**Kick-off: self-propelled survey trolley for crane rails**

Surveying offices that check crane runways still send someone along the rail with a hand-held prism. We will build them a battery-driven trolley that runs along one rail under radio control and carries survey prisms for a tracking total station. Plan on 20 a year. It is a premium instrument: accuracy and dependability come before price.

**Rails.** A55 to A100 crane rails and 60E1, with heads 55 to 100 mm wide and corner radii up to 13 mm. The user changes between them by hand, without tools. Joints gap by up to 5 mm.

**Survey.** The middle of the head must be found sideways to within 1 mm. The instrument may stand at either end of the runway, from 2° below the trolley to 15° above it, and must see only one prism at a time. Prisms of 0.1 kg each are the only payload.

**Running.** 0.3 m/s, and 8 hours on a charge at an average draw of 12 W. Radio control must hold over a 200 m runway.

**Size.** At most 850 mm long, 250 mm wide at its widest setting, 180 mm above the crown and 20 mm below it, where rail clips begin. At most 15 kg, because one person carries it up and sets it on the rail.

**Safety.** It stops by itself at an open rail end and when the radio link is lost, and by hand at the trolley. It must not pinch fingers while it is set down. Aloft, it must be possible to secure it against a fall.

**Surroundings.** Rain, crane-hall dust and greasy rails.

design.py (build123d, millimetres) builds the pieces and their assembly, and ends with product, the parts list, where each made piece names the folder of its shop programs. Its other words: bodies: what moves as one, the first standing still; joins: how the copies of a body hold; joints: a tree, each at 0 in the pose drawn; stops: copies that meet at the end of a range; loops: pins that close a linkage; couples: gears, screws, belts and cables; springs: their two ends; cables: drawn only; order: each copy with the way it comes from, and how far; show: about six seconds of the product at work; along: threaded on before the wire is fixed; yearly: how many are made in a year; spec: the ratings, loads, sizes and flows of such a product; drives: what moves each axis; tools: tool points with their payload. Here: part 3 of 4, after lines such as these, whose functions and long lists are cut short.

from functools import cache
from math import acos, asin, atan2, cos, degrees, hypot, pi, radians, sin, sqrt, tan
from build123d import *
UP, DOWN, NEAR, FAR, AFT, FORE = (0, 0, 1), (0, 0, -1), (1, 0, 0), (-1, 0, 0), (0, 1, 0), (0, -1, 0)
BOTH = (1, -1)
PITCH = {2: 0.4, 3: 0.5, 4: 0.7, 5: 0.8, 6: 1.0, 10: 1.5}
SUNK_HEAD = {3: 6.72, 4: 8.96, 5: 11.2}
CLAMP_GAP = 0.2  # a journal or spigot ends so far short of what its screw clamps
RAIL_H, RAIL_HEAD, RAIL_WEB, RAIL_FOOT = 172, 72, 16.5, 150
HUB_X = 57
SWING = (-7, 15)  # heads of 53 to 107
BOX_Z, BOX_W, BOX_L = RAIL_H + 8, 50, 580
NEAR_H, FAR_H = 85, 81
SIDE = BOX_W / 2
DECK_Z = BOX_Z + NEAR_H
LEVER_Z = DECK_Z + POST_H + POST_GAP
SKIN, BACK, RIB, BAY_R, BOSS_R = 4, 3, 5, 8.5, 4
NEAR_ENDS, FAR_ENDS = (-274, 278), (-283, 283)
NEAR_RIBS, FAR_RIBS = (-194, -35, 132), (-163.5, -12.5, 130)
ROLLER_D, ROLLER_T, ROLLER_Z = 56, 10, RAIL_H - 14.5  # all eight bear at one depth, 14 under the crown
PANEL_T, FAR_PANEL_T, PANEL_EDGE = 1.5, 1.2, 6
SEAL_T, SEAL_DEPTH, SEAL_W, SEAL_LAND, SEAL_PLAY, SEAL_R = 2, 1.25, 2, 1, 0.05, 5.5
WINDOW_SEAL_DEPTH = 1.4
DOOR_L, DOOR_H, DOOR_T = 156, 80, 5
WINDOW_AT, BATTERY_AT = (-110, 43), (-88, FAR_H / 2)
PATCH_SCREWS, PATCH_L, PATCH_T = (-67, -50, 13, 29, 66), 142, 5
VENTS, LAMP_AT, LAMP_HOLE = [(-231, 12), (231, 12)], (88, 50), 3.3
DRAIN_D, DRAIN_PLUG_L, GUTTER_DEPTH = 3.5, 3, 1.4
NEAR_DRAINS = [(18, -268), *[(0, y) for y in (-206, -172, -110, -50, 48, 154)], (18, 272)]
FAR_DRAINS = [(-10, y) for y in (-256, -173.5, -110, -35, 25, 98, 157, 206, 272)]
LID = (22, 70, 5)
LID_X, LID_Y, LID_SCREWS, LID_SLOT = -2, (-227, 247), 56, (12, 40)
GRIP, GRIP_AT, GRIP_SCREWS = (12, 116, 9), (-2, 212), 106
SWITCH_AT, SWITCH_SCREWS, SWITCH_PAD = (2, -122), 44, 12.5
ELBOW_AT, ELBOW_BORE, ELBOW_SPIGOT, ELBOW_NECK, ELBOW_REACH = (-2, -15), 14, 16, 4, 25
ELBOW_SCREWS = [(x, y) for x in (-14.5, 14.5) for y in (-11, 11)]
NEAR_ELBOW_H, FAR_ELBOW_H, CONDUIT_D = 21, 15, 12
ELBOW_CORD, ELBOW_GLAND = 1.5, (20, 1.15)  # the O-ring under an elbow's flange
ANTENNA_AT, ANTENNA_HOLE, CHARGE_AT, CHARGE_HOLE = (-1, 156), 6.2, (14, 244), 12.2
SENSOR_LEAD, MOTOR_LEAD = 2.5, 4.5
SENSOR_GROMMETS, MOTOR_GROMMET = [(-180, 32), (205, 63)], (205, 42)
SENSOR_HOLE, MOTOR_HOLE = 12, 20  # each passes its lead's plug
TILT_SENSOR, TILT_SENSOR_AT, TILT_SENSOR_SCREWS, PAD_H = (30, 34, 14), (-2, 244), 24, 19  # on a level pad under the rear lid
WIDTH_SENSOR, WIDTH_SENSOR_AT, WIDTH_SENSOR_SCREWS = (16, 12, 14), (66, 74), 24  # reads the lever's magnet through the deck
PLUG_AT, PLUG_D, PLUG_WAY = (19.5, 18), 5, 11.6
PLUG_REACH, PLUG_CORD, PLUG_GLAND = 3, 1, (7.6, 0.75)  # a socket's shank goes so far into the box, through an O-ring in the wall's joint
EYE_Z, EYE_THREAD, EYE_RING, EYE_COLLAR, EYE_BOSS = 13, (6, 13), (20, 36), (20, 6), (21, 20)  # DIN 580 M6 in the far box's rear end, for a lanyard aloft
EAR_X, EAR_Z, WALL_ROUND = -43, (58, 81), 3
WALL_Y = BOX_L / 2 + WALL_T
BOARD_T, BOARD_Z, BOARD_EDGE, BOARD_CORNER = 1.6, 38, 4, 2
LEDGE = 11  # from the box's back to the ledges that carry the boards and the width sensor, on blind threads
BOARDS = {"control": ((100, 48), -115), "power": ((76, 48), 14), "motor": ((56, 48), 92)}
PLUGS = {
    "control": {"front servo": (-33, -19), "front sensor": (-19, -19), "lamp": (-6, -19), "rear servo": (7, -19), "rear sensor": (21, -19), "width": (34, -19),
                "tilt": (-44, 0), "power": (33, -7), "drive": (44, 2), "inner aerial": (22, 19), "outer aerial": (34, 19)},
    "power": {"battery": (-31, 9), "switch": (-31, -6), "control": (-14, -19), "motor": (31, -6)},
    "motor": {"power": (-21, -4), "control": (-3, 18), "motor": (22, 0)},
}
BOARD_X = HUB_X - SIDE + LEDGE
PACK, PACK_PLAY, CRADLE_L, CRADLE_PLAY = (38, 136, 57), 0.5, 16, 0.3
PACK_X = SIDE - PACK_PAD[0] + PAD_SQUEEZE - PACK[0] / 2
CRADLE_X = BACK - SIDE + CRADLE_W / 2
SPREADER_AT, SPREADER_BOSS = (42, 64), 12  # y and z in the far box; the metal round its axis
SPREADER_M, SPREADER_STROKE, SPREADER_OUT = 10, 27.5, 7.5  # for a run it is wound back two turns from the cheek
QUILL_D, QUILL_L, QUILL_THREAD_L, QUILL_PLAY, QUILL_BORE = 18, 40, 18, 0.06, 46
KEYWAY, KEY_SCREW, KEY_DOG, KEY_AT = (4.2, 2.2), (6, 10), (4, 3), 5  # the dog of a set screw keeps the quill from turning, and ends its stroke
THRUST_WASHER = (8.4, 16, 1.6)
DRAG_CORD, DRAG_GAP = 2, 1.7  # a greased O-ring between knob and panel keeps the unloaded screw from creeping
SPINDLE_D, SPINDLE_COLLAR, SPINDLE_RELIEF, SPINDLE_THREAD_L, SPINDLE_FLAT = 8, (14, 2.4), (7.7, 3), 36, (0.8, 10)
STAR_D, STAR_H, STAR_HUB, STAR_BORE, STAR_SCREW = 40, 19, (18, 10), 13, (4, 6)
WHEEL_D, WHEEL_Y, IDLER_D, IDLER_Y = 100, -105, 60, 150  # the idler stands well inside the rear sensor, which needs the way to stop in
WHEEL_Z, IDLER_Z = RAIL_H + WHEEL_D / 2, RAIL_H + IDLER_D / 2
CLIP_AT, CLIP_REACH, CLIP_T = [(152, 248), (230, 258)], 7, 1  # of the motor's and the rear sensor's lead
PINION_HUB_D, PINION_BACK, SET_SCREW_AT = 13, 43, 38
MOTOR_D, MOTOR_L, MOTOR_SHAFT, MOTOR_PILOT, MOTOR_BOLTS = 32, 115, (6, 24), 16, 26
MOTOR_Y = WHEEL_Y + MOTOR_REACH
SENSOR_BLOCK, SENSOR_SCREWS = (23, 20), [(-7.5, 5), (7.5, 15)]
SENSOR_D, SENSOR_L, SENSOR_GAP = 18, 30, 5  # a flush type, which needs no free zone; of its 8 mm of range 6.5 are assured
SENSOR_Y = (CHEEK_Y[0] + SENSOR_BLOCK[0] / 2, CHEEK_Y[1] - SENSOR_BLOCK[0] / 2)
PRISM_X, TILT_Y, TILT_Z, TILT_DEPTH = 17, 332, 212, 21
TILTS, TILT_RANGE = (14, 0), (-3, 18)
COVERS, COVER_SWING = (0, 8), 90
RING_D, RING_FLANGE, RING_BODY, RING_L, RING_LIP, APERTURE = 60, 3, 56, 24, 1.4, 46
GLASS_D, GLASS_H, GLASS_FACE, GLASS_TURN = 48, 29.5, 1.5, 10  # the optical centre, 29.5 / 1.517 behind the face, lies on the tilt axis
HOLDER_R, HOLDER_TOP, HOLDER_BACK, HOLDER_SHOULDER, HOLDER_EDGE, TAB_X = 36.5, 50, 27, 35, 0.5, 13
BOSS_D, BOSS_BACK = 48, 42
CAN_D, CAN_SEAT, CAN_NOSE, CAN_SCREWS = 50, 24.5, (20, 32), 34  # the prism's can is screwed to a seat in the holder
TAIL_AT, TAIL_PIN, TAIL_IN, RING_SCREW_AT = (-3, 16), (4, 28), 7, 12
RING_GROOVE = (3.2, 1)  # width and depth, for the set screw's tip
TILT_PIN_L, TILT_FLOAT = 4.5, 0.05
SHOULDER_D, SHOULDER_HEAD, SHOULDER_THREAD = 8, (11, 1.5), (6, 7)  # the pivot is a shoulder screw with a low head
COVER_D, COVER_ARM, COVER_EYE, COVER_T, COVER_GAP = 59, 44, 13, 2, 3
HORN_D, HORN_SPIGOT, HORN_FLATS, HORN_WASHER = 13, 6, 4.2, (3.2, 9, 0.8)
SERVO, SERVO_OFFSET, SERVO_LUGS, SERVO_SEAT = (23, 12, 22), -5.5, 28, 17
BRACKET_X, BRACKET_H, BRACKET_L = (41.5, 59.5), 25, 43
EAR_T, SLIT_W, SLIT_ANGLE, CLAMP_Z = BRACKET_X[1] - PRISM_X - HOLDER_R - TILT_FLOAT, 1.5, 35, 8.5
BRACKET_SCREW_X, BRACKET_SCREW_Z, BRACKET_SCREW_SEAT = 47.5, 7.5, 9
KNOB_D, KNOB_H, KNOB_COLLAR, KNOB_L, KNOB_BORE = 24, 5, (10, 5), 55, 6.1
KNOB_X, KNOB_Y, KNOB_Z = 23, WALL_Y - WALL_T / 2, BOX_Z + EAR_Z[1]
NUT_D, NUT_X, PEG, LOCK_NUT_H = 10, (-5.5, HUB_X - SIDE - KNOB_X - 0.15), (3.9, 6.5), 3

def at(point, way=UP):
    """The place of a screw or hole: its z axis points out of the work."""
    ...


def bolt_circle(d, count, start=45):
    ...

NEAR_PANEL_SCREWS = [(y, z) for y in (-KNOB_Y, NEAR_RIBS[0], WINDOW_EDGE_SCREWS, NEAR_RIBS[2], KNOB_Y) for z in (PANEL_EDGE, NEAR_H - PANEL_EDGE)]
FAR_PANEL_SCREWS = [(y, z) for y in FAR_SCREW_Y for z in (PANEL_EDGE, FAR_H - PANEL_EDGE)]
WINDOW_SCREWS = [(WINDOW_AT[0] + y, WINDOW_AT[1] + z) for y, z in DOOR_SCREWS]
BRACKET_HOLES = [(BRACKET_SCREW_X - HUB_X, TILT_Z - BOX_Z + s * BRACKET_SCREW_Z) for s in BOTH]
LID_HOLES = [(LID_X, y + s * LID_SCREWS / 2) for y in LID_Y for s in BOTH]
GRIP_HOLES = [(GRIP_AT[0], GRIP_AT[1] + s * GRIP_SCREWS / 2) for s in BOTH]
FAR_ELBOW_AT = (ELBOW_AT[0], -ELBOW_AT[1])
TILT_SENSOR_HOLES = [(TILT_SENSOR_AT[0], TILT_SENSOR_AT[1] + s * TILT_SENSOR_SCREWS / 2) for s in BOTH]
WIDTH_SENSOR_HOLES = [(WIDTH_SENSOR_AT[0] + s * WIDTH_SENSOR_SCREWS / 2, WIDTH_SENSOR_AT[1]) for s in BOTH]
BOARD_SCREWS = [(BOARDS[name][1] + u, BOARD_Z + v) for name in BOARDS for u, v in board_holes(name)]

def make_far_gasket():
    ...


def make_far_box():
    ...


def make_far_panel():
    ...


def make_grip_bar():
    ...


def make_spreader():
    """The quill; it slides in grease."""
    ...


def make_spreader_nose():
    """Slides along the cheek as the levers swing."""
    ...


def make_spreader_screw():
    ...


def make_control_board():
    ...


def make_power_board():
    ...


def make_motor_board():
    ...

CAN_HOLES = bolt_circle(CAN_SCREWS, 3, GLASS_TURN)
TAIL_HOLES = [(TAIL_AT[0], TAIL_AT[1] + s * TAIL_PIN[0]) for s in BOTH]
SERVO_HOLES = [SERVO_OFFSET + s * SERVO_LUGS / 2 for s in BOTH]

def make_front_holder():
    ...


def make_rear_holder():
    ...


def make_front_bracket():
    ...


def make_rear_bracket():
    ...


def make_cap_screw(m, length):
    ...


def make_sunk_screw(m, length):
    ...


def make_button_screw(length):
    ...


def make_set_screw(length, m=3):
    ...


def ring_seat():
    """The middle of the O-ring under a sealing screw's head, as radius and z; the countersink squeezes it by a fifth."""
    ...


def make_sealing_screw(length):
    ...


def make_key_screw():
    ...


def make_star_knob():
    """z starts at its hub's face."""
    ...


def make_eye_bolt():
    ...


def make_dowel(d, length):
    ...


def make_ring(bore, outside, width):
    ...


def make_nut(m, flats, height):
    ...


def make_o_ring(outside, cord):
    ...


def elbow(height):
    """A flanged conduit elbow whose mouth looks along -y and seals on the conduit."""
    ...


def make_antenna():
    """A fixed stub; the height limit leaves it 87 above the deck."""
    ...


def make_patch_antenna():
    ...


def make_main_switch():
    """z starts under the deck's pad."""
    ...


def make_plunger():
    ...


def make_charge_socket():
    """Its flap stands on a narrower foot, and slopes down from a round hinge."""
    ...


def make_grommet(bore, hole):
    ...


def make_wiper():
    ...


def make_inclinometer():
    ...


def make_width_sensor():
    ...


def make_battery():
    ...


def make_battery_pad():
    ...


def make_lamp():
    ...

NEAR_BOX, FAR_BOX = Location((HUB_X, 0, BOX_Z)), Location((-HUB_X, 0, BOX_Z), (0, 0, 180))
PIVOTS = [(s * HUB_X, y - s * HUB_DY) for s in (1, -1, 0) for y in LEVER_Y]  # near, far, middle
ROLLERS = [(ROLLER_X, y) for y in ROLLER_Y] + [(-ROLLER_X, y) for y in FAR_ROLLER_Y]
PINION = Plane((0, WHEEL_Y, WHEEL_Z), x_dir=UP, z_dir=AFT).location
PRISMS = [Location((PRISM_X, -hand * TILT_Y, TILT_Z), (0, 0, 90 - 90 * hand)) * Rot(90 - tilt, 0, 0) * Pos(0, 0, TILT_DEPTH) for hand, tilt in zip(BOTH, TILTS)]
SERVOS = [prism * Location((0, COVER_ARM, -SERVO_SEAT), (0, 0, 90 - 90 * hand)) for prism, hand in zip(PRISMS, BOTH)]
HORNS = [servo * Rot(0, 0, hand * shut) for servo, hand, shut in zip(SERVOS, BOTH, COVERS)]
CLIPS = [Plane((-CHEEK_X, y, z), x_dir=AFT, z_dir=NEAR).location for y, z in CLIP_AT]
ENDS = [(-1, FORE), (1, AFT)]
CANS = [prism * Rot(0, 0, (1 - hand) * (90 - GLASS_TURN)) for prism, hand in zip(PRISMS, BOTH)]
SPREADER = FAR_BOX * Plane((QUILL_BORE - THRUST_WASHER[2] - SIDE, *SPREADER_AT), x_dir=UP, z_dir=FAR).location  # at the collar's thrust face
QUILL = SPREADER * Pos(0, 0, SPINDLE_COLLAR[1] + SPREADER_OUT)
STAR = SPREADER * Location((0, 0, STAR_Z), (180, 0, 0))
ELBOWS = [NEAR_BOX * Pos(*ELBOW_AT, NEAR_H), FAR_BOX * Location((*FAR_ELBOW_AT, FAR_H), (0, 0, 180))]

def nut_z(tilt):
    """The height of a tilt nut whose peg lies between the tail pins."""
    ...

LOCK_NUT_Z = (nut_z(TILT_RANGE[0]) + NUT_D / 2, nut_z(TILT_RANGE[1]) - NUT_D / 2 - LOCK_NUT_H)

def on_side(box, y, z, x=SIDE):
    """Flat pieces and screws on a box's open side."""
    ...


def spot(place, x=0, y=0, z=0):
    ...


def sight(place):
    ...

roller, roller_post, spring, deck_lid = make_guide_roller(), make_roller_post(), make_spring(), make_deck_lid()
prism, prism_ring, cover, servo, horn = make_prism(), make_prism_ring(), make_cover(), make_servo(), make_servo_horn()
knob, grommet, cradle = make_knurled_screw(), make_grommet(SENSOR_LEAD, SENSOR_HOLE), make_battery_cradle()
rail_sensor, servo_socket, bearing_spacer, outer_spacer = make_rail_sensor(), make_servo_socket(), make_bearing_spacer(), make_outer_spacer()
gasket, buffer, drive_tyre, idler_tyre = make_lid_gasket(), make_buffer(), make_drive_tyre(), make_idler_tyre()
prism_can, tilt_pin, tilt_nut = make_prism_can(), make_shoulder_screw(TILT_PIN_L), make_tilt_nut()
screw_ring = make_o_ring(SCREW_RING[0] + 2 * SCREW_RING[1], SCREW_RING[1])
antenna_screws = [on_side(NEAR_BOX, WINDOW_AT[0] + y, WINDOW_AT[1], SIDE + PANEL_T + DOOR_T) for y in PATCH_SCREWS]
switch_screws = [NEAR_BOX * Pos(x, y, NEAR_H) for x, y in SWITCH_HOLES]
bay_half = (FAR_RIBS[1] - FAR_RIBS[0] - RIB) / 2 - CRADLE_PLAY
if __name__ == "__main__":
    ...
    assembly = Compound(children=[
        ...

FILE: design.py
        *[on_side(NEAR_BOX, y, z, SIDE + PANEL_T) * make_button_screw(6) for y, z in NEAR_PANEL_SCREWS],  # Panel screw
        *[on_side(NEAR_BOX, y, z, SIDE + PANEL_T + DOOR_T) * make_sunk_screw(3, 12) for y, z in WINDOW_SCREWS],  # Door screw
        on_side(NEAR_BOX, *WINDOW_AT, SIDE + PANEL_T + WINDOW_SEAL_DEPTH) * make_patch_antenna(),  # Inner antenna-1
        *[place * make_sealing_screw(8) for place in antenna_screws],  # Antenna screw
        *[place * Pos(0, 0, ring_seat()[1]) * screw_ring for place in antenna_screws],  # Antenna screw seal
        on_side(NEAR_BOX, *LAMP_AT, SIDE - 1) * make_lamp(),  # Lamp-1
        *[NEAR_BOX * Pos(LID_X, y, NEAR_H) * deck_lid for y in LID_Y],  # Deck lid
        *[NEAR_BOX * Pos(LID_X, y, NEAR_H) * gasket for y in LID_Y],  # Lid gasket
        *[NEAR_BOX * Pos(x, y, NEAR_H + LID[2]) * make_sunk_screw(3, 10) for x, y in LID_HOLES],  # Lid screw
        NEAR_BOX * Pos(*SWITCH_AT, NEAR_H - SWITCH_PAD) * make_main_switch(),  # Main switch-1
        NEAR_BOX * Pos(*SWITCH_AT, NEAR_H - SWITCH_PAD) * make_plunger(),  # Plunger-1
        NEAR_BOX * Pos(*SWITCH_AT, NEAR_H) * make_wiper(),  # Wiper-1
        *[place * make_sealing_screw(20) for place in switch_screws],  # Switch screw
        *[place * Pos(0, 0, ring_seat()[1]) * screw_ring for place in switch_screws],  # Switch screw seal
        ELBOWS[0] * elbow(NEAR_ELBOW_H),  # Elbow-1
        *[place * Pos(0, 0, ELBOW_CORD / 2 - ELBOW_GLAND[1]) * make_o_ring(ELBOW_SPIGOT + 2 * ELBOW_CORD, ELBOW_CORD) for place in ELBOWS],  # Elbow seal
        *[NEAR_BOX * Pos(ELBOW_AT[0] + x, ELBOW_AT[1] + y, NEAR_H + 3) * make_button_screw(8) for x, y in ELBOW_SCREWS],  # Elbow screw
        NEAR_BOX * Pos(*ANTENNA_AT, NEAR_H) * make_antenna(),  # Antenna-1
        NEAR_BOX * at((*ANTENNA_AT, NEAR_H - SKIN), DOWN) * make_nut(6, 10, 3),  # Antenna nut-1
        *[on_side(NEAR_BOX, y, z, -SIDE) * grommet for y, z in SENSOR_GROMMETS],  # Sensor grommet
        on_side(NEAR_BOX, *MOTOR_GROMMET, -SIDE) * make_grommet(MOTOR_LEAD, MOTOR_HOLE),  # Motor grommet-1
        NEAR_BOX * Pos(*TILT_SENSOR_AT, PAD_H) * make_inclinometer(),  # Inclinometer-1
        *[NEAR_BOX * Pos(x, y, PAD_H + TILT_SENSOR[2]) * make_cap_screw(3, 20) for x, y in TILT_SENSOR_HOLES],  # Inclinometer screw
        on_side(NEAR_BOX, *WIDTH_SENSOR_AT, LEDGE - SIDE) * make_width_sensor(),  # Width sensor-1
        *[on_side(NEAR_BOX, y, z, LEDGE - SIDE + 4) * make_cap_screw(3, 10) for y, z in WIDTH_SENSOR_HOLES],  # Width sensor screw
        on_side(NEAR_BOX, BOARDS["control"][1], BOARD_Z, BOARD_X - HUB_X) * make_control_board(),  # Control board-1
        on_side(NEAR_BOX, BOARDS["power"][1], BOARD_Z, BOARD_X - HUB_X) * make_power_board(),  # Power board-1
        on_side(NEAR_BOX, BOARDS["motor"][1], BOARD_Z, BOARD_X - HUB_X) * make_motor_board(),  # Motor board-1
        *[on_side(NEAR_BOX, y, z, BOARD_X - HUB_X + BOARD_T) * make_button_screw(6) for y, z in BOARD_SCREWS],  # Board screw
        *[NEAR_BOX * Plane((PLUG_AT[0], s * WALL_Y, PLUG_AT[1]), x_dir=NEAR, z_dir=way).location * servo_socket for s, way in ENDS],  # Servo socket
        Pos(BRACKET_X[1], -WALL_Y, TILT_Z) * make_front_bracket(),  # Front bracket-1
        Pos(BRACKET_X[1], WALL_Y, TILT_Z) * make_rear_bracket(),  # Rear bracket-1
        *[NEAR_BOX * at((x, s * (WALL_Y + BRACKET_SCREW_SEAT), z), way) * make_cap_screw(3, 25) for s, way in ENDS for x, z in BRACKET_HOLES],  # Bracket screw
        *[at((BRACKET_X[1] - EAR_T / 2, s * (WALL_Y + BRACKET_L), TILT_Z + CLAMP_Z), way) * make_cap_screw(3, 25) for s, way in ENDS],  # Clamp screw
        *[Pos(KNOB_X, s * KNOB_Y, KNOB_Z) * knob for s, _ in ENDS],  # Knurled screw
        *[Pos(KNOB_X, s * KNOB_Y, z) * make_nut(6, 10, LOCK_NUT_H) for s, _ in ENDS for z in LOCK_NUT_Z],  # Lock nut
        *[Plane((KNOB_X, s * KNOB_Y, nut_z(tilt)), x_dir=UP, z_dir=NEAR).location * tilt_nut for (s, _), tilt in zip(ENDS, TILTS)],  # Tilt nut
        PRISMS[0] * make_front_holder(),  # Front holder-1
        PRISMS[1] * make_rear_holder(),  # Rear holder-1
        *[at((PRISM_X + HOLDER_R, s * TILT_Y, TILT_Z), NEAR) * tilt_pin for s, _ in ENDS],  # Tilt pin
        *[place * at((hand * x, y, TAIL_IN - BOSS_BACK), DOWN) * make_dowel(*TAIL_PIN) for place, hand in zip(PRISMS, BOTH) for x, y in TAIL_HOLES],  # Tail pin
        *[place * prism_ring for place in PRISMS],  # Prism ring
        *[place * Pos(0, 0, -GLASS_FACE) * prism for place in CANS],  # Prism
        *[place * prism_can for place in CANS],  # Prism can
        *[place * at((x, y, -BOSS_BACK), DOWN) * make_sunk_screw(3, 25) for place in CANS for x, y in CAN_HOLES],  # Can screw
        *[place * at((-hand * (RING_BODY / 2 - 0.05 - RING_GROOVE[1] + 8), 0, -RING_SCREW_AT), (-hand, 0, 0)) * make_set_screw(8) for place, hand in zip(PRISMS, BOTH)],  # Ring screw
        *[place * servo for place in SERVOS],  # Servo
        *[place * Pos(x, 0, 2) * make_cap_screw(2, 6) for place in SERVOS for x in SERVO_HOLES],  # Servo screw
        *[place * horn for place in HORNS],  # Servo horn
        *[place * Pos(0, 0, SERVO_SEAT + COVER_GAP) * cover for place in HORNS],  # Cover
        *[place * Pos(0, 0, SERVO_SEAT + COVER_GAP + COVER_T) * make_ring(*HORN_WASHER) for place in SERVOS],  # Cover washer

        *[place * Pos(0, 0, SERVO_SEAT + COVER_GAP + COVER_T + HORN_WASHER[2]) * make_button_screw(6) for place in SERVOS],  # Cover screw
        FAR_BOX * make_far_box(),  # Far box-1
        *[box * Pos(x, y, 0) * make_dowel(DRAIN_D + 0.08, DRAIN_PLUG_L) for box, drains in ((NEAR_BOX, NEAR_DRAINS), (FAR_BOX, FAR_DRAINS)) for x, y in drains],  # Drain plug
        on_side(FAR_BOX, 0, 0, SIDE - SEAL_DEPTH) * make_far_gasket(),  # Far gasket-1
        on_side(FAR_BOX, 0, 0) * make_far_panel(),  # Far panel-1
        *[on_side(FAR_BOX, y, z, SIDE + FAR_PANEL_T) * make_button_screw(6) for y, z in FAR_PANEL_SCREWS],  # Panel screw
        QUILL * make_spreader(),  # Spreader-1
        QUILL * Pos(0, 0, QUILL_L) * make_spreader_nose(),  # Spreader nose-1
        SPREADER * make_spreader_screw(),  # Spreader screw-1
        SPREADER * Pos(0, 0, -THRUST_WASHER[2]) * make_ring(*THRUST_WASHER),  # Thrust washer-1
        STAR * Pos(0, 0, -DRAG_GAP / 2) * make_o_ring(SPINDLE_D + 2 * DRAG_CORD, DRAG_CORD),  # Drag ring-1
        STAR * make_star_knob(),  # Spreader knob-1
        STAR * at((SPINDLE_D / 2 - SPINDLE_FLAT[0] + STAR_SCREW[1], 0, STAR_HUB[1] / 2 + 1), NEAR) * make_set_screw(STAR_SCREW[1], STAR_SCREW[0]),  # Knob screw-1
        FAR_BOX * Pos(KEY_AT - SIDE, SPREADER_AT[0], SPREADER_AT[1] + QUILL_D / 2 - KEYWAY[1] + 0.2 + KEY_SCREW[1]) * make_key_screw(),  # Spreader pin-1
        FAR_BOX * Plane((0, -BOX_L / 2, EYE_Z), x_dir=NEAR, z_dir=FORE).location * make_eye_bolt(),  # Lanyard eye-1
        FAR_BOX * Pos(PACK_X, *BATTERY_AT) * make_battery(),  # Battery-1
        FAR_BOX * Pos(PACK_X + PACK[0] / 2, *BATTERY_AT) * make_battery_pad(),  # Battery pad-1
        *[FAR_BOX * Pos(CRADLE_X, *BATTERY_AT) * Plane((0, s * bay_half, 0), x_dir=NEAR, z_dir=(0, -s, 0)).location * cradle for s in BOTH],  # Battery cradle
        FAR_BOX * Pos(*GRIP_AT, FAR_H) * make_grip_bar(),  # Grip bar-1
        *[FAR_BOX * Pos(x, y, FAR_H + GRIP[2]) * make_sunk_screw(3, 16) for x, y in GRIP_HOLES],  # Grip screw
        FAR_BOX * Pos(*CHARGE_AT, FAR_H) * make_charge_socket(),  # Charge socket-1
        FAR_BOX * Pos(*CHARGE_AT, FAR_H - SKIN - 3) * make_nut(12, 15, 3),  # Socket nut-1
        ELBOWS[1] * elbow(FAR_ELBOW_H),  # Low elbow-1
        *[FAR_BOX * Pos(FAR_ELBOW_AT[0] + x, FAR_ELBOW_AT[1] + y, FAR_H + 3) * make_button_screw(8) for x, y in ELBOW_SCREWS],  # Elbow screw
    ])


# ---------------------------------------------------------------- product

def of(name, *numbers):
    return [f"{name}-{n}" for n in numbers]


def span(name, first, last):
    return of(name, *range(first, last + 1))


def one(*names):
    return [f"{name}-1" for name in names]


def made(name, material, finish):
    return {name: {"folder": name.lower().replace(" ", "_"), "material": material, "finish": finish}}


def bought(what, finish=None, **more):
    return {"bought": what, **({"finish": finish} if finish else {}), **more}


def thread(d, pitch, start, end, male=False):
    return {"male": male, "d": d, "pitch": pitch, "from": start, "to": end}


def put(copies, way=None, travel=40, **more):
    return {"put": copies, **({"from": way, "travel": travel} if way else {}), **more}


def group(name, *steps):
    return {"group": name, "steps": list(steps)}


def bearing(name, *numbers):
    return of(f"{name} bearing inner", *numbers) + of(f"{name} bearing outer", *numbers)


def hinge(name, on, moves, point, axis, **more):
    return {"name": name, "type": "hinge", "on": on, "moves": moves, "at": point, "axis": axis, **more}


def lead(d, finish, *corners):
    """A cable through (body, point) corners, each rounded to more than three diameters."""
    points = [Vector(point) for _, point in corners]
    ways = [(b - a).normalized() for a, b in zip(points, points[1:])]
    through = [(corners[0][0], points[0], ways[0])]
    for (body, _), point, before, after in zip(corners[1:], points[1:], ways, ways[1:]):
        reach = max(3.4 * d * tan(radians(before.get_angle(after)) / 2), 2)
        through += [(body, point - before * reach, before), (body, point + after * reach, after)]
    through.append((corners[-1][0], points[-1], ways[-1]))
    return {"d": d, "finish": finish, "through": [[body, tuple(point), tuple(way)] for body, point, way in through]}


def within(body, *points):
    return [(body, point) for point in points]


def plug(board_name, name, lane, height=7, along=0):
    """From the top of a board's plug out to the cable's lane."""
    u, v = PLUGS[board_name][name]
    y, z = BOARDS[board_name][1] + u + along, BOX_Z + BOARD_Z + v
    return [(BOARD_X + BOARD_T + height, y, z), (lane, y, z)]


def notch(rib, lane, z):
    return (lane, NEAR_RIBS[rib], BOX_Z + z)


def grommet_way(place, lane):
    """From the cable's lane out through the near box's back."""
    return [(x, place[0], BOX_Z + place[1]) for x in (lane, HUB_X - SIDE - 2)]


def plug_way(k):
    """Down the plug way at one end of the near box, and out to the servo's socket."""
    s, x, z = ENDS[k][0], HUB_X + PLUG_AT[0], BOX_Z + PLUG_AT[1]
    y = NEAR_ENDS[k] - s * PLUG_WAY / 2
    return [(x, y, z + 18), (x, y, z), (x, s * (BOX_L / 2 - PLUG_REACH), z)]


def clip_way(k, d, *ys):
    x, _, z = spot(CLIPS[k], 0, -CLIP_REACH, d / 2 + CLIP_T + 0.1)
    return [(x, y, z) for y in ys]


BLACK, PLASTIC, STEEL, DARK_STEEL = "#1b1d26 anodised aluminium", "black plastic", "stainless steel", "#26262a stainless steel"
ALUMINIUM, STRONG_ALUMINIUM = "aluminium 6061-T6", "aluminium 7075-T6"
GEARMOTOR = "sealed DC gear motor 32 mm, IP67, 24 V 20 W, planetary 23:1, ball-bearing output, with encoder and plug"
SERVO_UNIT = "sealed metal-geared micro servo 5 V, 0.4 Nm stall, with aluminium horn"
SWITCH_UNIT = "sealed two-pole push-pull main and stop switch 30 V 5 A, latching, with brass inserts"
PRISM_UNIT = "survey prism 48 mm: BK7 corner cube, silvered and lacquered, potted in a sealed aluminium can"
SEALING_SCREW = "self-sealing countersunk socket screw M3 x {} with a silicone O-ring under its head"
INNER, OUTER = 73.5, 77  # the two lanes of the harness, behind the side panels
VH = 11  # height of the plugs that carry the pack's current
LEAD_BOW = (71, 86)  # how far out the servo leads hang
LEVER_BODIES = ("front lever", "rear lever")
END_NAMES = ("front", "rear")
WALLS, HOLDERS, BRACKETS = one("Front wall", "Rear wall"), one("Front holder", "Rear holder"), one("Front bracket", "Rear bracket")
MOUTHS = [(HUB_X + ELBOW_AT[0], ELBOW_AT[1] - ELBOW_REACH, DECK_Z + NEAR_ELBOW_H), (-HUB_X - ELBOW_AT[0], ELBOW_AT[1] - ELBOW_REACH, BOX_Z + FAR_H + FAR_ELBOW_H)]
# The conduit's loop round the front of the top bar: body, point, direction
LOOP = [("near box", MOUTHS[0], FORE), ("near box", (50, -112, 295), (-0.1, -1, 0.25)), ("carriage", (40, -180, 315), (-0.3, -1, 0.1)), ("carriage", (0, -226, 317), (-1, -0.1, -0.1)),
        ("carriage", (-42, -188, 306), (-0.15, 1, -0.08)), ("far box", (-47, -115, 303), (-0.08, 1, -0.1)), ("far box", MOUTHS[1], (0, 1, -0.1))]
LACING_D, LACING_PITCH = 0.8, 28  # the cord wound round the conduit

pieces = {"Rail": bought("rail 60E1, 1400 long", "#5a463c paint", material="steel C45")}
for name in ("Near box", "Far box", "Front wall", "Rear wall", "Lever", "Top bar", "Near cheek", "Far cheek", "Pivot block", "Sensor block", "Motor mount",
             "Deck lid", "Grip bar", "Front holder", "Rear holder"):
    pieces |= made(name, ALUMINIUM, BLACK)
for name in ("Wheel hub", "Wheel disc", "Idler"):
    pieces |= made(name, ALUMINIUM, "aluminium")
for name in ("Front bracket", "Rear bracket"):
    pieces |= made(name, STRONG_ALUMINIUM, "aluminium")
for name in ("Near panel", "Far panel"):
    pieces |= made(name, "stainless steel 304", STEEL)
for name in ("Near gasket", "Far gasket", "Window gasket"):
    pieces |= made(name, "foam", "black rubber")
for name in ("Drive tyre", "Idler tyre"):  # polyurethane of 95 Shore A, which bears the oil on a crane rail
    pieces |= made(name, "TPU", "black rubber")
for name in ("Pivot cap", "Bar spacer", "Roller post", "Axle", "Axle spacer", "Bearing spacer", "Outer spacer", "Spreader screw"):
    pieces |= made(name, "stainless steel 303", STEEL)
for name in ("Control board", "Power board", "Motor board"):
    pieces |= made(name, "FR4", "green plastic")
for name, material, finish in (("Pivot post", STRONG_ALUMINIUM, BLACK), ("Tall post", STRONG_ALUMINIUM, BLACK), ("Motor hood", "aluminium 5052-H32", BLACK), ("Cover", "aluminium 5052-H32", "#2c303c anodised aluminium"),
                               ("Tilt nut", "brass C360", "brass"), ("Spring", "stainless steel 304", STEEL), ("Prism ring", "acetal (POM)", "white plastic"),
                               ("Radio window", "acetal (POM)", "#262626 plastic"), ("Gear case", "PA12", PLASTIC), ("Battery cradle", "PA12", "grey plastic"),
                               ("Lid gasket", "rubber EPDM", "black rubber"), ("Guide roller", "stainless steel 420", STEEL), ("Spreader", "brass C360", "brass"), ("Spreader nose", "acetal (POM)", PLASTIC)):
    pieces |= made(name, material, finish)
pieces["Roller cap"] = pieces["Pivot cap"]
pieces["Tilt nut"]["threads"] = [thread(6, 1, (NUT_D / 2, 0, 0), (-NUT_D / 2, 0, 0))]
pieces["Spreader"]["threads"] = [thread(SPREADER_M, PITCH[SPREADER_M], (0, 0, 0), (0, 0, QUILL_THREAD_L))]
pieces["Spreader screw"]["threads"] = [thread(SPREADER_M, PITCH[SPREADER_M], (0, 0, SPINDLE_COLLAR[1] + SPINDLE_RELIEF[1]), (0, 0, SPINDLE_COLLAR[1] + SPINDLE_THREAD_L), True)]
pieces["Sensor block"]["threads"] = [thread(SENSOR_D, 1, (0, 0, SENSOR_BLOCK[1]), (0, 0, 0))]
pieces |= {name: bought(what, STEEL) for name, what in {
    "Cheek screw": "ISO10642 M4x12", "Block screw": "ISO10642 M3x10", "Clip screw": "ISO7380 M3x6", "Wheel screw": "ISO10642 M3x16", "Motor screw": "ISO10642 M3x8",
    "Pivot screw": "ISO10642 M5x45", "Roller screw": "ISO10642 M5x35", "Wall screw": "ISO4762 M3x12", "Bracket screw": "ISO4762 M3x25",
    "Clamp screw": "ISO4762 M3x25", "Inclinometer screw": "ISO4762 M3x20", "Width sensor screw": "ISO4762 M3x10", "Servo screw": "ISO4762 M2x6", "Panel screw": "ISO7380 M3x6",
    "Elbow screw": "ISO7380 M3x8", "Board screw": "ISO7380 M3x6", "Can screw": "ISO10642 M3x25", "Case screw": "TAPPING 2.9x19", "Pinion screw": "ISO4026 M3x4",
    "Ring screw": "ISO4026 M3x8", "Lock nut": "ISO4035 M6", "Antenna nut": "ISO4035 M6x0.75", "Knob screw": "ISO4026 M4x6", "Magnet": "MAGNET 10x5",
    "Cheek dowel": "ISO2338 4x12", "Anchor pin": "ISO2338 4x26", "Wall dowel": "ISO2338 3x20", "Tail pin": "ISO2338 4x28",
    **{f"{name} bearing {ring}": f"BEARING {size}" for name, size in (("Wheel", 6800), ("Pivot", 6800), ("Roller", 6000)) for ring in ("inner", "outer")}}.items()}
pieces |= {name: bought(what, DARK_STEEL) for name, what in {
    "Hood screw": "ISO7380 M3x8", "Bar screw": "ISO10642 M5x60", "Door screw": "ISO10642 M3x12", "Lid screw": "ISO10642 M3x10",
    "Grip screw": "ISO10642 M3x16", "Cover screw": "ISO7380 M3x6"}.items()}
pieces |= {
    "Stop pin": bought("hardened stainless dowel pin ISO 8734 8 x 30", STEEL, material="stainless steel 420"),
    "Tilt pin": bought(f"low-head shoulder screw 8 x {TILT_PIN_L}, M6", STEEL, material="stainless steel 420", threads=[thread(6, 1, (0, 0, 0), (0, 0, -SHOULDER_THREAD[1]), True)]),
    "Spreader pin": bought("set screw with dog point ISO 4028 M6 x 10", STEEL, material="stainless steel 304", threads=[thread(6, 1, (0, 0, 0), (0, 0, KEY_DOG[1] - KEY_SCREW[1]), True)]),
    "Spreader knob": bought("star knob 40 mm with brass bush, bore 8, for a set screw M4", PLASTIC, material="PA6-GF30", grams=24,
                            threads=[thread(4, 0.7, (STAR_HUB[0] / 2, 0, STAR_HUB[1] / 2 + 1), (SPINDLE_D / 2, 0, STAR_HUB[1] / 2 + 1))]),
    "Thrust washer": bought("NYLON M8", "white plastic"),
    "Lanyard eye": bought("eye bolt DIN 580 M6", STEEL, material="stainless steel 304", threads=[thread(6, 1, (0, 0, 0), (0, 0, -EYE_THREAD[1]), True)]),
    **{name: bought(SEALING_SCREW.format(length), finish, material="stainless steel 304", threads=[thread(3, 0.5, (0, 0, (3 - SUNK_HEAD[3]) / 2), (0, 0, -length), True)])
       for name, length, finish in (("Switch screw", 20, STEEL), ("Antenna screw", 8, DARK_STEEL))},
    **{f"{name} seal": bought(SEALING_SCREW.format(length), "red rubber", material="silicone") for name, length in (("Switch screw", 20), ("Antenna screw", 8))},
    "Drag ring": bought("ORING 8x2", "black rubber", material="rubber NBR"),
    "Wall seal": bought("ORING 5x1", "black rubber", material="rubber EPDM"),
    "Buffer": bought("FOOT 16x4", "black rubber"),
    "Cover washer": bought("large washer ISO 7093 for M3", DARK_STEEL, material="stainless steel 304"),
    "Elbow seal": bought("ORING 16x1.5", "black rubber", material="rubber EPDM"),
    "Wiper": bought("rod wiper 8 x 14 x 3", "black rubber", material="rubber NBR"),
    "Drain plug": bought("press-in porous breather and drain plug 3.5 x 3", PLASTIC, material="HDPE"),
    "Lamp": bought("LED 3", "clear"),
    "Gearmotor": bought(GEARMOTOR, STEEL, grams=390, threads=[thread(3, 0.5, (x, y, 0), (x, y, -6)) for x, y in bolt_circle(MOTOR_BOLTS, 4)]),
    "Motor shaft": bought(GEARMOTOR, STEEL, grams=10),
    "Pinion": bought("hardened bevel pinion, module 1, 15 teeth, blind bore 6", STEEL, material="stainless steel 420", grams=16, threads=[thread(3, 0.5, (PINION_HUB_D / 2, 0, SET_SCREW_AT), (MOTOR_SHAFT[0] / 2, 0, SET_SCREW_AT))]),
    "Crown gear": bought("bronze bevel gear, module 1, 60 teeth, bore 23", "bronze", material="phosphor bronze", grams=73),  # the pair runs in lithium grease
    "Servo": bought(SERVO_UNIT, PLASTIC, grams=16),
    "Servo horn": bought(SERVO_UNIT, BLACK, grams=4, threads=[thread(3, 0.5, (0, 0, SERVO_SEAT + COVER_GAP + COVER_T - CLAMP_GAP), (0, 0, SERVO_SEAT + COVER_GAP + COVER_T - 8.2))]),
    "Prism": bought(PRISM_UNIT, "clear", material="glass", grams=40),
    "Prism can": bought(PRISM_UNIT, "aluminium", material=ALUMINIUM, grams=60, threads=[thread(3, 0.5, (x, y, -CAN_SEAT), (x, y, 9 - CAN_SEAT)) for x, y in CAN_HOLES]),
    "Knurled screw": bought("captive knurled thumb screw M6 x 55 with collar", STEEL, material="stainless steel 303", grams=32, threads=[thread(6, 1, (0, 0, EAR_Z[0] - EAR_Z[1] + 2), (0, 0, -KNOB_L), True)]),
    "Rail sensor": bought("short inductive proximity sensor M18 x 1, shielded for flush mounting in metal, IP67, 5 to 30 V, NPN, range 8 mm, with plug", STEEL, grams=28, threads=[thread(SENSOR_D, 1, (0, 0, SENSOR_L), (0, 0, 0), True)]),
    "Sensor nut": bought("sensor lock nut M18 x 1", STEEL, material="stainless steel 303", threads=[thread(SENSOR_D, 1, (0, 0, 4), (0, 0, 0))]),
    "Width sensor": bought("potted magnetic position sensor, 5 V, linear output to 3.3 V", PLASTIC, grams=8),
    "Inclinometer": bought("two-axis inclinometer for a level seat, 15 degrees, 0.1 degree, 5 V, serial at 3.3 V", "aluminium", grams=55),
    "Main switch": bought(SWITCH_UNIT, PLASTIC, grams=18, threads=[thread(3, 0.5, (0, s * SWITCH_SCREWS / 2, 0), (0, s * SWITCH_SCREWS / 2, -5)) for s in BOTH]),
    "Plunger": bought(SWITCH_UNIT, STEEL, grams=15),
    "Antenna": bought("fixed stub antenna 868 MHz, 55 mm high, with sealed bulkhead bush", "black rubber", material="ABS", grams=15, threads=[thread(6, 0.75, (0, 0, 0), (0, 0, -8), True)]),
    "Inner antenna": bought("strip antenna 868 MHz with brass inserts", PLASTIC, grams=8, threads=[thread(3, 0.5, (x, 0, 0), (x, 0, -PATCH_T)) for x in PATCH_SCREWS]),
    "Elbow": bought("flanged conduit elbow NW12 with sealing gland, IP67, nickel-plated brass", "chrome", grams=60),
    "Low elbow": bought("low flanged conduit elbow NW12 with sealing gland, IP67, nickel-plated brass", "chrome", grams=50),
    "Charge socket": bought("sealed charging socket M12 x 1 with flap, 30 V 3 A", PLASTIC, grams=16, threads=[thread(12, 1, (0, 0, 0), (0, 0, -14), True)]),
    "Socket nut": bought("panel nut M12 x 1", "brass", material="brass C360", threads=[thread(12, 1, (0, 0, 3), (0, 0, 0))]),
    "Servo socket": bought("sealed keyed three-pin panel socket with plug, IP67, its lead potted in the shank", "white plastic", material="PA6", grams=1),
    "Sensor grommet": bought("slit gripping grommet for a plugged cable of 2.5 mm, hole 12", "black rubber", material="rubber EPDM"),
    "Motor grommet": bought("slit gripping grommet for a plugged cable of 4.5 mm, hole 20", "black rubber", material="rubber EPDM"),
    "Motor clip": bought("snap-in cable clip for 4.5 mm", PLASTIC, material="PA6"),
    "Sensor clip": bought("snap-in cable clip for 2.5 mm", PLASTIC, material="PA6"),
    "Battery pad": bought("self-adhesive foam pad 50 x 30 x 4", "grey rubber", material="foam"),
    "Battery": bought("lithium-ion pack 6S2P 22.2 V 6.8 Ah with protection board, fuse, thermistor and keyed sockets", "blue plastic", grams=620),
}


def box_rollers(first):
    return [copy for name in ("Roller post", "Roller bearing inner", "Roller cap", "Roller screw") for copy in span(name, first, first + 3)]


ROLLER_COPIES = span("Guide roller", 1, 8)
NEAR_SCREWS, FAR_SCREWS = span("Panel screw", 1, len(NEAR_PANEL_SCREWS)), span("Panel screw", len(NEAR_PANEL_SCREWS) + 1, len(NEAR_PANEL_SCREWS + FAR_PANEL_SCREWS))
NEAR_PLUGS, FAR_PLUGS = span("Drain plug", 1, len(NEAR_DRAINS)), span("Drain plug", len(NEAR_DRAINS) + 1, len(NEAR_DRAINS + FAR_DRAINS))
bodies = {
    "rail": ["Rail-1"],
    "carriage": one("Near cheek", "Far cheek", "Motor mount", "Motor hood", "Gear case", "Gearmotor", "Top bar", "Motor clip", "Sensor clip")
    + [copy for name, count in (("Pivot block", 2), ("Stop pin", 2), ("Sensor block", 2), ("Hood screw", 2), ("Case screw", 2), ("Cheek screw", 12), ("Block screw", 8), ("Buffer", 4), ("Cheek dowel", 6),
                                ("Clip screw", 2), ("Rail sensor", 2), ("Sensor nut", 2), ("Axle", 2), ("Axle spacer", 4), ("Wheel bearing inner", 4), ("Motor screw", 4), ("Bar spacer", 2), ("Bar screw", 2))
       for copy in span(name, 1, count)]
    + of("Pivot post", 3, 4) + span("Pivot bearing inner", 9, 12) + of("Bearing spacer", 5, 6),
    "drive wheel": one("Wheel hub", "Wheel disc", "Crown gear") + span("Wheel screw", 1, 4) + of("Drive tyre", 1, 2) + of("Wheel bearing outer", 1, 2),
    "idler": ["Idler-1"] + of("Idler tyre", 1, 2) + of("Wheel bearing outer", 3, 4),
    "pinion": one("Motor shaft", "Pinion", "Pinion screw"),
    **{body: [f"Lever-{k + 1}"] + ["Magnet-1"] * k + of("Outer spacer", k + 1, k + 3, k + 5) + of("Pivot bearing outer", *(4 * pivot + 2 * k + n for pivot in range(3) for n in (1, 2)))
       for k, body in enumerate(LEVER_BODIES)},
    "near box": one("Near box", "Front wall", "Rear wall", "Near gasket", "Near panel", "Window gasket", "Radio window", "Inner antenna", "Lamp", "Main switch", "Wiper", "Elbow", "Elbow seal", "Antenna",
                    "Inclinometer", "Width sensor", "Antenna nut", "Motor grommet", "Control board", "Power board", "Motor board") + BRACKETS + box_rollers(1) + NEAR_SCREWS + NEAR_PLUGS
    + [copy for name, count in (("Wall screw", 4), ("Wall dowel", 2), ("Wall seal", 2), ("Door screw", 4), ("Antenna screw", 5), ("Deck lid", 2), ("Lid screw", 4), ("Switch screw", 2), ("Elbow screw", 4),
                                ("Sensor grommet", 2), ("Lid gasket", 2), ("Inclinometer screw", 2), ("Width sensor screw", 2), ("Board screw", 12), ("Servo socket", 2), ("Bracket screw", 4),
                                ("Clamp screw", 2), ("Pivot post", 2), ("Pivot cap", 2), ("Pivot screw", 2), ("Pivot bearing inner", 4), ("Bearing spacer", 2), ("Anchor pin", 2),
                                ("Antenna screw seal", 5), ("Switch screw seal", 2))
       for copy in span(name, 1, count)],
    "far box": one("Far box", "Far gasket", "Far panel", "Battery", "Battery pad", "Grip bar", "Charge socket", "Socket nut", "Low elbow", "Thrust washer", "Drag ring", "Spreader pin", "Lanyard eye") + box_rollers(5)
    + FAR_SCREWS + span("Elbow screw", 5, 8) + ["Elbow seal-2"] + span("Pivot bearing inner", 5, 8) + of("Battery cradle", 1, 2) + of("Grip screw", 1, 2) + of("Tall post", 1, 2)
    + of("Pivot cap", 3, 4) + of("Pivot screw", 3, 4) + of("Bearing spacer", 3, 4) + of("Anchor pin", 3, 4) + FAR_PLUGS,
    "spreader": one("Spreader", "Spreader nose"),
    "spreader knob": one("Spreader screw", "Spreader knob", "Knob screw"),
    "plunger": ["Plunger-1"],
    **{f"roller {n}": [copy, f"Roller bearing outer-{n}"] for n, copy in enumerate(ROLLER_COPIES, 1)},
    **{f"{end} knob": [f"Knurled screw-{k + 1}"] + of("Lock nut", 2 * k + 1, 2 * k + 2) for k, end in enumerate(END_NAMES)},
    **{f"{end} nut": [f"Tilt nut-{k + 1}"] for k, end in enumerate(END_NAMES)},
    **{f"{end} prism": [HOLDERS[k]] + [f"{name}-{k + 1}" for name in ("Tilt pin", "Prism ring", "Prism", "Prism can", "Ring screw", "Servo")] + span("Can screw", 3 * k + 1, 3 * k + 3)
       + of("Tail pin", 2 * k + 1, 2 * k + 2) + of("Servo screw", 2 * k + 1, 2 * k + 2) for k, end in enumerate(END_NAMES)},
    **{f"{end} cover": [f"{name}-{k + 1}" for name in ("Servo horn", "Cover", "Cover washer", "Cover screw")] for k, end in enumerate(END_NAMES)},
}

# Outer rings sit in N7 seats with retaining compound; inner rings slide on h6 journals, and on the posts the caps clamp them.
joins = [[a, b, "press"] for a, b in (
    *[(f"Pivot bearing outer-{n + 1}", f"Lever-{n // 2 % 2 + 1}") for n in range(12)],
    *zip(span("Roller bearing outer", 1, 8), ROLLER_COPIES),
    *zip(span("Wheel bearing outer", 1, 4), one("Wheel hub", "Wheel hub", "Idler", "Idler")),
    *zip(span("Cheek dowel", 1, 6), (of("Pivot block", 1, 2) + ["Motor mount-1"]) * 2),
    ("Wiper-1", "Near box-1"), ("Spreader nose-1", "Spreader-1"),
    *[(copy, "Near box-1") for copy in NEAR_PLUGS], *[(copy, "Far box-1") for copy in FAR_PLUGS],
    *zip(of("Stop pin", 1, 2), of("Pivot block", 1, 2)),
    *zip(of("Tail pin", 1, 3, 2, 4), HOLDERS * 2),
    *zip(of("Wall dowel", 1, 2), WALLS))]
joins += [[a, b, "glue"] for a, b in (
    *zip(["Lamp-1", *of("Servo socket", 1, 2), "Battery pad-1"], one("Near panel", "Front wall", "Rear wall", "Battery")),
    *zip(of("Drive tyre", 1, 2) + of("Idler tyre", 1, 2), one("Wheel disc", "Wheel hub", "Idler", "Idler")),
    *zip(span("Buffer", 1, 4), one("Far cheek", "Far cheek", "Near cheek", "Near cheek")),
    *zip(one("Near gasket", "Far gasket", "Window gasket"), one("Near box", "Far box", "Near panel")),
    ("Magnet-1", "Lever-2"))]
# Medium threadlocker on the screws that turn, that hold what turns, and on those of the carriage's frame
joins += [[a, b, "glue"] for a, b in (
    ("Pinion screw-1", "Pinion-1"), ("Spreader pin-1", "Far box-1"), ("Lanyard eye-1", "Far box-1"),
    *zip(span("Wheel screw", 1, 4), ["Wheel hub-1"] * 4),
    *zip(span("Motor screw", 1, 4), ["Gearmotor-1"] * 4),
    *zip(of("Tilt pin", 1, 2) + of("Clamp screw", 1, 2), HOLDERS + BRACKETS),
    *zip(span("Lock nut", 1, 4), of("Knurled screw", 1, 1, 2, 2)),
    *zip(span("Cheek screw", 1, 12), (of("Pivot block", 1, 1, 2, 2) + of("Motor mount", 1, 1)) * 2),
    *zip(span("Block screw", 1, 8), of("Sensor block", 1, 1, 2, 2) * 2),
    *zip(span("Roller screw", 1, 8), ["Near box-1"] * 4 + ["Far box-1"] * 4),
    *zip(span("Pivot screw", 1, 4), ["Near box-1"] * 2 + ["Far box-1"] * 2),
    *zip(of("Bar screw", 1, 2), of("Pivot block", 1, 2)),
    *zip(of("Cover screw", 1, 2), of("Servo horn", 1, 2)))]

NUT_TRAVEL = [[nut_z(tilt) - nut_z(limit) for limit in TILT_RANGE] for tilt in TILTS]
TURN = 360 / PITCH[6]  # degrees of a knurled screw for each mm of its nut; one turn tilts the prism by 1.5 degrees
QUILL_TRAVEL = (-SPREADER_OUT, SPREADER_STROKE - SPREADER_OUT)
SPREADER_TURN = 360 / PITCH[SPREADER_M]  # degrees of the knob for each mm of the quill; clockwise draws it in, and clamps the rail
joints = [
    {"name": "travel", "type": "slide", "on": "rail", "moves": "carriage", "at": (0, WHEEL_Y, RAIL_H), "axis": AFT, "range": [-240, 400], "lifts_off": True},
    hinge("drive wheel", "carriage", "drive wheel", (0, WHEEL_Y, WHEEL_Z), NEAR),
    hinge("idler", "carriage", "idler", (0, IDLER_Y, IDLER_Z), NEAR),
    hinge("pinion", "carriage", "pinion", (0, MOTOR_Y, WHEEL_Z), AFT),
    # On this rail the rollers end the closing at 0; the levers shut further only on a narrower head or off the rail
    hinge("centring", "carriage", "front lever", (*PIVOTS[4], LEVER_Z), UP, range=SWING, after={"spreader knob": SPREADER_TURN * QUILL_TRAVEL[0]}),
    hinge("rear lever", "carriage", "rear lever", (*PIVOTS[5], LEVER_Z), UP),
    hinge("near box", "front lever", "near box", (*PIVOTS[0], LEVER_Z), UP),
    hinge("far box", "front lever", "far box", (*PIVOTS[2], LEVER_Z), UP),
    *[hinge(f"roller {n}", "near box" if x > 0 else "far box", f"roller {n}", (x, y, ROLLER_Z + ROLLER_T / 2), UP) for n, (x, y) in enumerate(ROLLERS, 1)],
    hinge("spreader knob", "far box", "spreader knob", spot(SPREADER, z=-THRUST_WASHER[2] - 2), FAR, range=[SPREADER_TURN * mm for mm in QUILL_TRAVEL], after={"centring": SWING[1]},
          holds_by=one("Drag ring", "Spreader knob")),
    {"name": "spreader", "type": "slide", "on": "far box", "moves": "spreader", "at": spot(QUILL, z=QUILL_L / 2), "axis": NEAR, "range": QUILL_TRAVEL},
    *[hinge(f"{end} knob", "near box", f"{end} knob", (KNOB_X, s * KNOB_Y, KNOB_Z), UP, range=[TURN * mm for mm in travel]) for end, (s, _), travel in zip(END_NAMES, ENDS, NUT_TRAVEL)],
    *[{"name": f"{end} nut", "type": "slide", "on": "near box", "moves": f"{end} nut", "at": (KNOB_X, s * KNOB_Y, nut_z(tilt)), "axis": DOWN, "range": travel}
      for end, (s, _), tilt, travel in zip(END_NAMES, ENDS, TILTS, NUT_TRAVEL)],
    # The slit clamp is set once, to take the pivot's play; the knurled screw moves the prism against its drag, and locks itself.
    *[hinge(f"{end} tilt", "near box", f"{end} prism", (BRACKET_X[1] - EAR_T / 2, s * TILT_Y, TILT_Z), (s, 0, 0), range=[limit - TILTS[k] for limit in TILT_RANGE], holds_by=[f"Tilt pin-{k + 1}", BRACKETS[k]])
      for k, (end, (s, _)) in enumerate(zip(END_NAMES, ENDS))],
    *[hinge(f"{end} cover", f"{end} prism", f"{end} cover", spot(place, z=6), tuple(hand * v for v in sight(place)), range=[-shut, COVER_SWING - shut])
      for end, place, hand, shut in zip(END_NAMES, SERVOS, BOTH, COVERS)],
    {"name": "main switch", "type": "slide", "on": "near box", "moves": "plunger", "at": spot(NEAR_BOX, *SWITCH_AT, NEAR_H - SWITCH_PAD), "axis": DOWN, "range": [0, 4], "holds_by": ["Plunger-1", "Main switch-1"]},
]


def servo_leads(k):
    """Three wires from the servo's back, over the bracket, to the socket in the end wall."""
    s, hand = ENDS[k][0], BOTH[k]
    return [{"d": 1.5, "finish": colour, "through": [
        [f"{END_NAMES[k]} prism", spot(PRISMS[k], hand * 6, COVER_ARM - 3 + lift, -30.5), NEAR],
        [f"{END_NAMES[k]} prism", spot(PRISMS[k], hand * 30, 30 + lift, -30), (1, 0, -0.8)],
        ["near box", (57, s * 329, 228 + lift), (1, -s * 0.1, -0.15)],
        ["near box", (LEAD_BOW[k], s * 320, 209 + lift), (0.3 - 0.3 * k, -s * 0.3, -1)],
        ["near box", (HUB_X + PLUG_AT[0], s * (WALL_Y + 4), BOX_Z + PLUG_AT[1] + lift), (0, -s, 0)]]}
        for lift, colour in ((1.5, "orange plastic"), (0, "#d8281c plastic"), (-1.5, "#a8301c plastic"))]


def lacing():
    """A helix round the conduit's loop, with four points a turn."""
    path = Wire([Spline(a, b, tangents=(out, into)).edge() for (_, a, out), (_, b, into) in zip(LOOP, LOOP[1:])])
    radius, through = (CONDUIT_D + LACING_D) / 2, []
    for k in range(1, int(4 * path.length / LACING_PITCH)):
        share = k * LACING_PITCH / 4 / path.length
        middle, along = path @ share, path % share
        out = along.cross(Vector(UP)).normalized().rotate(Axis((0, 0, 0), along), 90 * k)
        body = min(LOOP, key=lambda stop: (middle - Vector(stop[1])).length)[0]
        through.append([body, tuple(middle + out * radius), tuple(along * LACING_PITCH + along.cross(out) * 2 * pi * radius)])
    return {"d": LACING_D, "finish": "grey plastic", "through": through}


def battery_lead(offset, colour):
    """From the pack, through both elbows and the conduit, to the power board."""
    (x, _, near_z), (_, _, far_z), y = *MOUTHS, ELBOW_AT[1]
    near = lead(2.4, colour, *within("near box", *plug("power", "battery", 72, VH, offset), (72, y + offset, 242), (x + offset, y, 250), (x + offset, y, near_z - 1), (x + offset, MOUTHS[0][1], near_z - 1)))
    far = lead(2.4, colour, *within("far box", (-x + offset, MOUTHS[1][1], far_z - 1), (-x + offset, y, far_z - 1), (-x + offset, y, 246), (-74.5, y, 226 + offset), (-74.5, 20, 226 + offset)))
    return {**near, "through": near["through"] + [list(stop) for stop in LOOP[1:-1]] + far["through"]}


# Supply rails
#   22.2 V (25.2 V charged): the pack, through the conduit, a 4 A fuse and the main switch, which is the stop button too; 2.6 A at the peak.
#     Pack, switch and motor supply have JST VH plugs (10 A, wires to 3 mm) of two, four and three ways, so none fits another's socket.
#   22.2 V, switched: through the relay on the power board to the motor board; the bridge limits the motor to 2 A.
#   5 V, 2 A: converter on the power board, for servos, sensors, lamp and relay. 3.3 V, 0.2 A: regulator on the control board, for controller, radio and encoder.
# Loads and inputs
#   Gearmotor and its encoder: H-bridge and pull-ups on the motor board, six cores through the motor grommet. The bridge brakes it by shorting.
#     The motor's plug has six ways; the lead from control board to motor board has seven at both ends, so neither fits the other's socket.
#   Stop: the switch's second pole, or the watchdog, drops the relay. Its break contact puts 2.2 ohms across the bridge, whose diodes then brake the motor either way.
#   Cover servos: control board, three cores to each end wall's socket. Inclinometer: control board, four cores. Width sensor: control board, three cores.
#   Rail sensors: control board, three cores through each sensor grommet. Lamp and both antennas: control board.
#   Charging socket: two cores to the pack's protection board.
GREY = "grey plastic"
cables = [
    {"d": CONDUIT_D, "finish": "black rubber", "through": [list(stop) for stop in LOOP]}, lacing(),
    battery_lead(1.25, "red plastic"), battery_lead(-1.25, PLASTIC),
    lead(3, PLASTIC, *within("far box", spot(FAR_BOX, *CHARGE_AT, FAR_H - 14), spot(FAR_BOX, *CHARGE_AT, 44), (-75, -180, 220), (-75, -40, 216), (-75, 20, 216))),
    lead(4.5, PLASTIC, *within("near box", *plug("power", "switch", INNER, VH), notch(1, INNER, 36), (INNER, -66, 224), (HUB_X + SWITCH_AT[0], -90, 242), (HUB_X + SWITCH_AT[0], SWITCH_AT[1] + 13, 242))),
    lead(4, PLASTIC, *within("near box", *plug("power", "motor", 72, VH), *plug("motor", "power", 72, VH)[::-1])),
    lead(3, GREY, *within("near box", *plug("power", "control", OUTER), notch(1, OUTER, 31), *plug("control", "power", OUTER)[::-1])),
    lead(3.5, GREY, *within("near box", *plug("motor", "control", INNER), notch(1, INNER, 48), *plug("control", "drive", INNER)[::-1])),
    lead(MOTOR_LEAD, PLASTIC, *within("near box", *plug("motor", "motor", OUTER), *grommet_way(MOTOR_GROMMET, OUTER)),
         *within("carriage", (-8, MOTOR_GROMMET[0], BOX_Z + MOTOR_GROMMET[1]), *clip_way(0, MOTOR_LEAD, 168, 142), (0, 88, WHEEL_Z), (0, MOTOR_Y + MOTOR_L, WHEEL_Z))),
    lead(SENSOR_LEAD, PLASTIC, *within("near box", *plug("control", "rear sensor", OUTER), notch(1, OUTER, 41), notch(2, INNER, 46), *grommet_way(SENSOR_GROMMETS[1], INNER)),
         *within("carriage", (-4, SENSOR_GROMMETS[1][0], BOX_Z + SENSOR_GROMMETS[1][1]), *clip_way(1, SENSOR_LEAD, 222, 246), (-6, SENSOR_Y[1], 240), (-4, SENSOR_Y[1], RAIL_H + SENSOR_GAP + SENSOR_L))),
    lead(SENSOR_LEAD, PLASTIC, *within("near box", *plug("control", "front sensor", 66), *grommet_way(SENSOR_GROMMETS[0], 66)),
         *within("carriage", (-6, SENSOR_GROMMETS[0][0], BOX_Z + SENSOR_GROMMETS[0][1]), (-6, -196, 230), (0, SENSOR_Y[0], 230), (0, SENSOR_Y[0], RAIL_H + SENSOR_GAP + SENSOR_L))),
    lead(3, GREY, *within("near box", *plug("control", "tilt", 70), (70, -70, 228), (OUTER, -48, 233), notch(1, OUTER, 53), notch(2, OUTER, 52), (OUTER, 200, 232),
                          spot(NEAR_BOX, *TILT_SENSOR_AT, 52), spot(NEAR_BOX, *TILT_SENSOR_AT, PAD_H + TILT_SENSOR[2]))),

    lead(2, GREY, *within("near box", *plug("control", "width", 68), (OUTER, -48, 238), notch(1, OUTER, 58), (OUTER, 45, 239),
                          *[(x, WIDTH_SENSOR_AT[0], BOX_Z + WIDTH_SENSOR_AT[1]) for x in (70, BOARD_X + WIDTH_SENSOR[2])])),
    lead(2.5, GREY, *within("near box", *plug("control", "front servo", OUTER), notch(0, OUTER, 32), (OUTER, -222, 216), *plug_way(0))),
    lead(2.5, GREY, *within("near box", *plug("control", "rear servo", OUTER + 1), notch(1, OUTER + 1, 36), notch(2, OUTER, 32), (OUTER, 226, 216), *plug_way(1))),
    lead(1.6, GREY, *within("near box", *plug("control", "lamp", 70), notch(1, INNER, 43), (70, 60, 226), (70, LAMP_AT[0], BOX_Z + LAMP_AT[1]), (HUB_X + SIDE - 1, LAMP_AT[0], BOX_Z + LAMP_AT[1]))),
    lead(1.4, PLASTIC, *within("near box", *plug("control", "outer aerial", INNER, 2), notch(1, INNER, 56), (INNER, NEAR_RIBS[2] + 6, BOX_Z + 56), (HUB_X + ANTENNA_AT[0], ANTENNA_AT[1], 240), (HUB_X + ANTENNA_AT[0], ANTENNA_AT[1], DECK_Z - 8))),
    lead(1.4, PLASTIC, *within("near box", *plug("control", "inner aerial", 66, 2), (66, -112, BOX_Z + WINDOW_AT[1]), (HUB_X + SIDE + PANEL_T + WINDOW_SEAL_DEPTH - PATCH_T, -112, BOX_Z + WINDOW_AT[1]))),
    *servo_leads(0), *servo_leads(1),
]


def wall_steps(k):
    n, way = k + 1, ENDS[k][1]
    return [group(f"wall {n}", put([WALLS[k]]), put(of("Knurled screw", n), UP, 70), put(of("Lock nut", 2 * n - 1), DOWN), put(of("Tilt nut", n), DOWN, 60), put(of("Lock nut", 2 * n), DOWN),
                  put(of("Wall seal", n), ENDS[1 - k][1])),
            put([f"@wall {n}"], way), put(of("Wall dowel", n) + of("Servo socket", n) + of("Wall screw", 2 * n - 1, 2 * n), way),
            put([BRACKETS[k]], way), put(of("Bracket screw", 2 * n - 1, 2 * n), way)]


def prism_steps(k):
    n, out = k + 1, sight(PRISMS[k])
    back = tuple(-v for v in out)
    return [
        group(f"prism unit {n}", put([HOLDERS[k]]), put(of("Tail pin", 2 * n - 1, 2 * n), back), put(of("Prism", n) + of("Prism can", n), out, 50), put(span("Can screw", 3 * n - 2, 3 * n), back),
              put(of("Prism ring", n), out), put(of("Ring screw", n), FAR),
              put(of("Servo", n) + of("Servo horn", n), out), put(of("Servo screw", 2 * n - 1, 2 * n), out), put(of("Cover", n), out), put(of("Cover washer", n), out), put(of("Cover screw", n), out)),
        put([f"@prism unit {n}"], out, 70), put(of("Tilt pin", n), NEAR), put(of("Clamp screw", n), ENDS[k][1])]


def roller_steps(first):
    numbers = range(first, first + 4)
    return [put(of("Roller post", *numbers), DOWN),
            *[step for n in numbers for step in (group(f"roller {n}", put([ROLLER_COPIES[n - 1]]), put(bearing("Roller", n), DOWN)), put([f"@roller {n}"], DOWN))],
            put(of("Roller cap", *numbers), DOWN), put(of("Roller screw", *numbers), DOWN, 50)]


def wheel_steps(n):
    return [put(bearing("Wheel", 2 * n - 1), FAR), put(bearing("Wheel", 2 * n), NEAR), put(of("Axle", n), NEAR, 50), put(of("Axle spacer", 2 * n - 1), FAR), put(of("Axle spacer", 2 * n), NEAR)]


def sensor_steps(n):
    return [group(f"sensor {n}", put(of("Sensor block", n)), put(of("Rail sensor", n), DOWN), put(of("Sensor nut", n), UP)), put([f"@sensor {n}"], NEAR)]


def lever_steps(k):
    stacks = [([bearing("Pivot", 2 * n - 1), of("Outer spacer", n), of("Bearing spacer", n), bearing("Pivot", 2 * n)], way) for n, way in ((k + 1, UP), (k + 3, UP), (k + 5, DOWN))]
    return [group(LEVER_BODIES[k], put(of("Lever", k + 1)), *[put(copies, way) for stack, way in stacks for copies in stack[::way[2]]], *[put(["Magnet-1"], DOWN)] * k),
            put([f"@{LEVER_BODIES[k]}"], UP)]


def hang(box, first, way):
    """A box goes up into the levers' ends with its posts, and is screwed there."""
    return [put([f"@{box}"], path=[(0, 0, -20), tuple(80 * v for v in way)]), put(of("Pivot cap", first, first + 1), UP), put(of("Pivot screw", first, first + 1), UP, 60)]


order = [
    put(["Rail-1"]),
    group(
        "trolley",
        put(["Far cheek-1"]),
        put(of("Pivot block", 1, 2), NEAR), *sensor_steps(1), *sensor_steps(2),
        group("drive", put(["Wheel hub-1"]), put(["Drive tyre-2"], FAR), put(["Gear case-1"], NEAR), put(["Crown gear-1"], NEAR), put(["Wheel disc-1"], NEAR), put(span("Wheel screw", 1, 4), NEAR),
              put(["Drive tyre-1"], NEAR), *wheel_steps(1),
              group("motor", put(["Motor mount-1"]), put(one("Gearmotor", "Motor shaft"), AFT), put(span("Motor screw", 1, 4), FORE), put(["Pinion-1"], FORE),
                    put(["Pinion screw-1"], sight(PINION * Rot(0, 0, -90) * at((0, 0, 0), NEAR)))),
              put(["@motor"], AFT), put(of("Case screw", 1, 2), AFT)),
        put(["@drive"], NEAR),
        group("idler", put(["Idler-1"]), put(["Idler tyre-1"], NEAR), put(["Idler tyre-2"], FAR), *wheel_steps(2)), put(["@idler"], NEAR),
        put(span("Cheek dowel", 1, 3), FAR), put(span("Cheek screw", 1, 6) + span("Block screw", 1, 4), FAR),
        put(one("Motor clip", "Sensor clip"), NEAR), put(of("Clip screw", 1, 2), NEAR),
        put(span("Cheek dowel", 4, 6), NEAR), put(["Near cheek-1"], NEAR), put(span("Cheek screw", 7, 12) + span("Block screw", 5, 8), NEAR),
        put(of("Buffer", 1, 2), FAR), put(of("Buffer", 3, 4), NEAR),
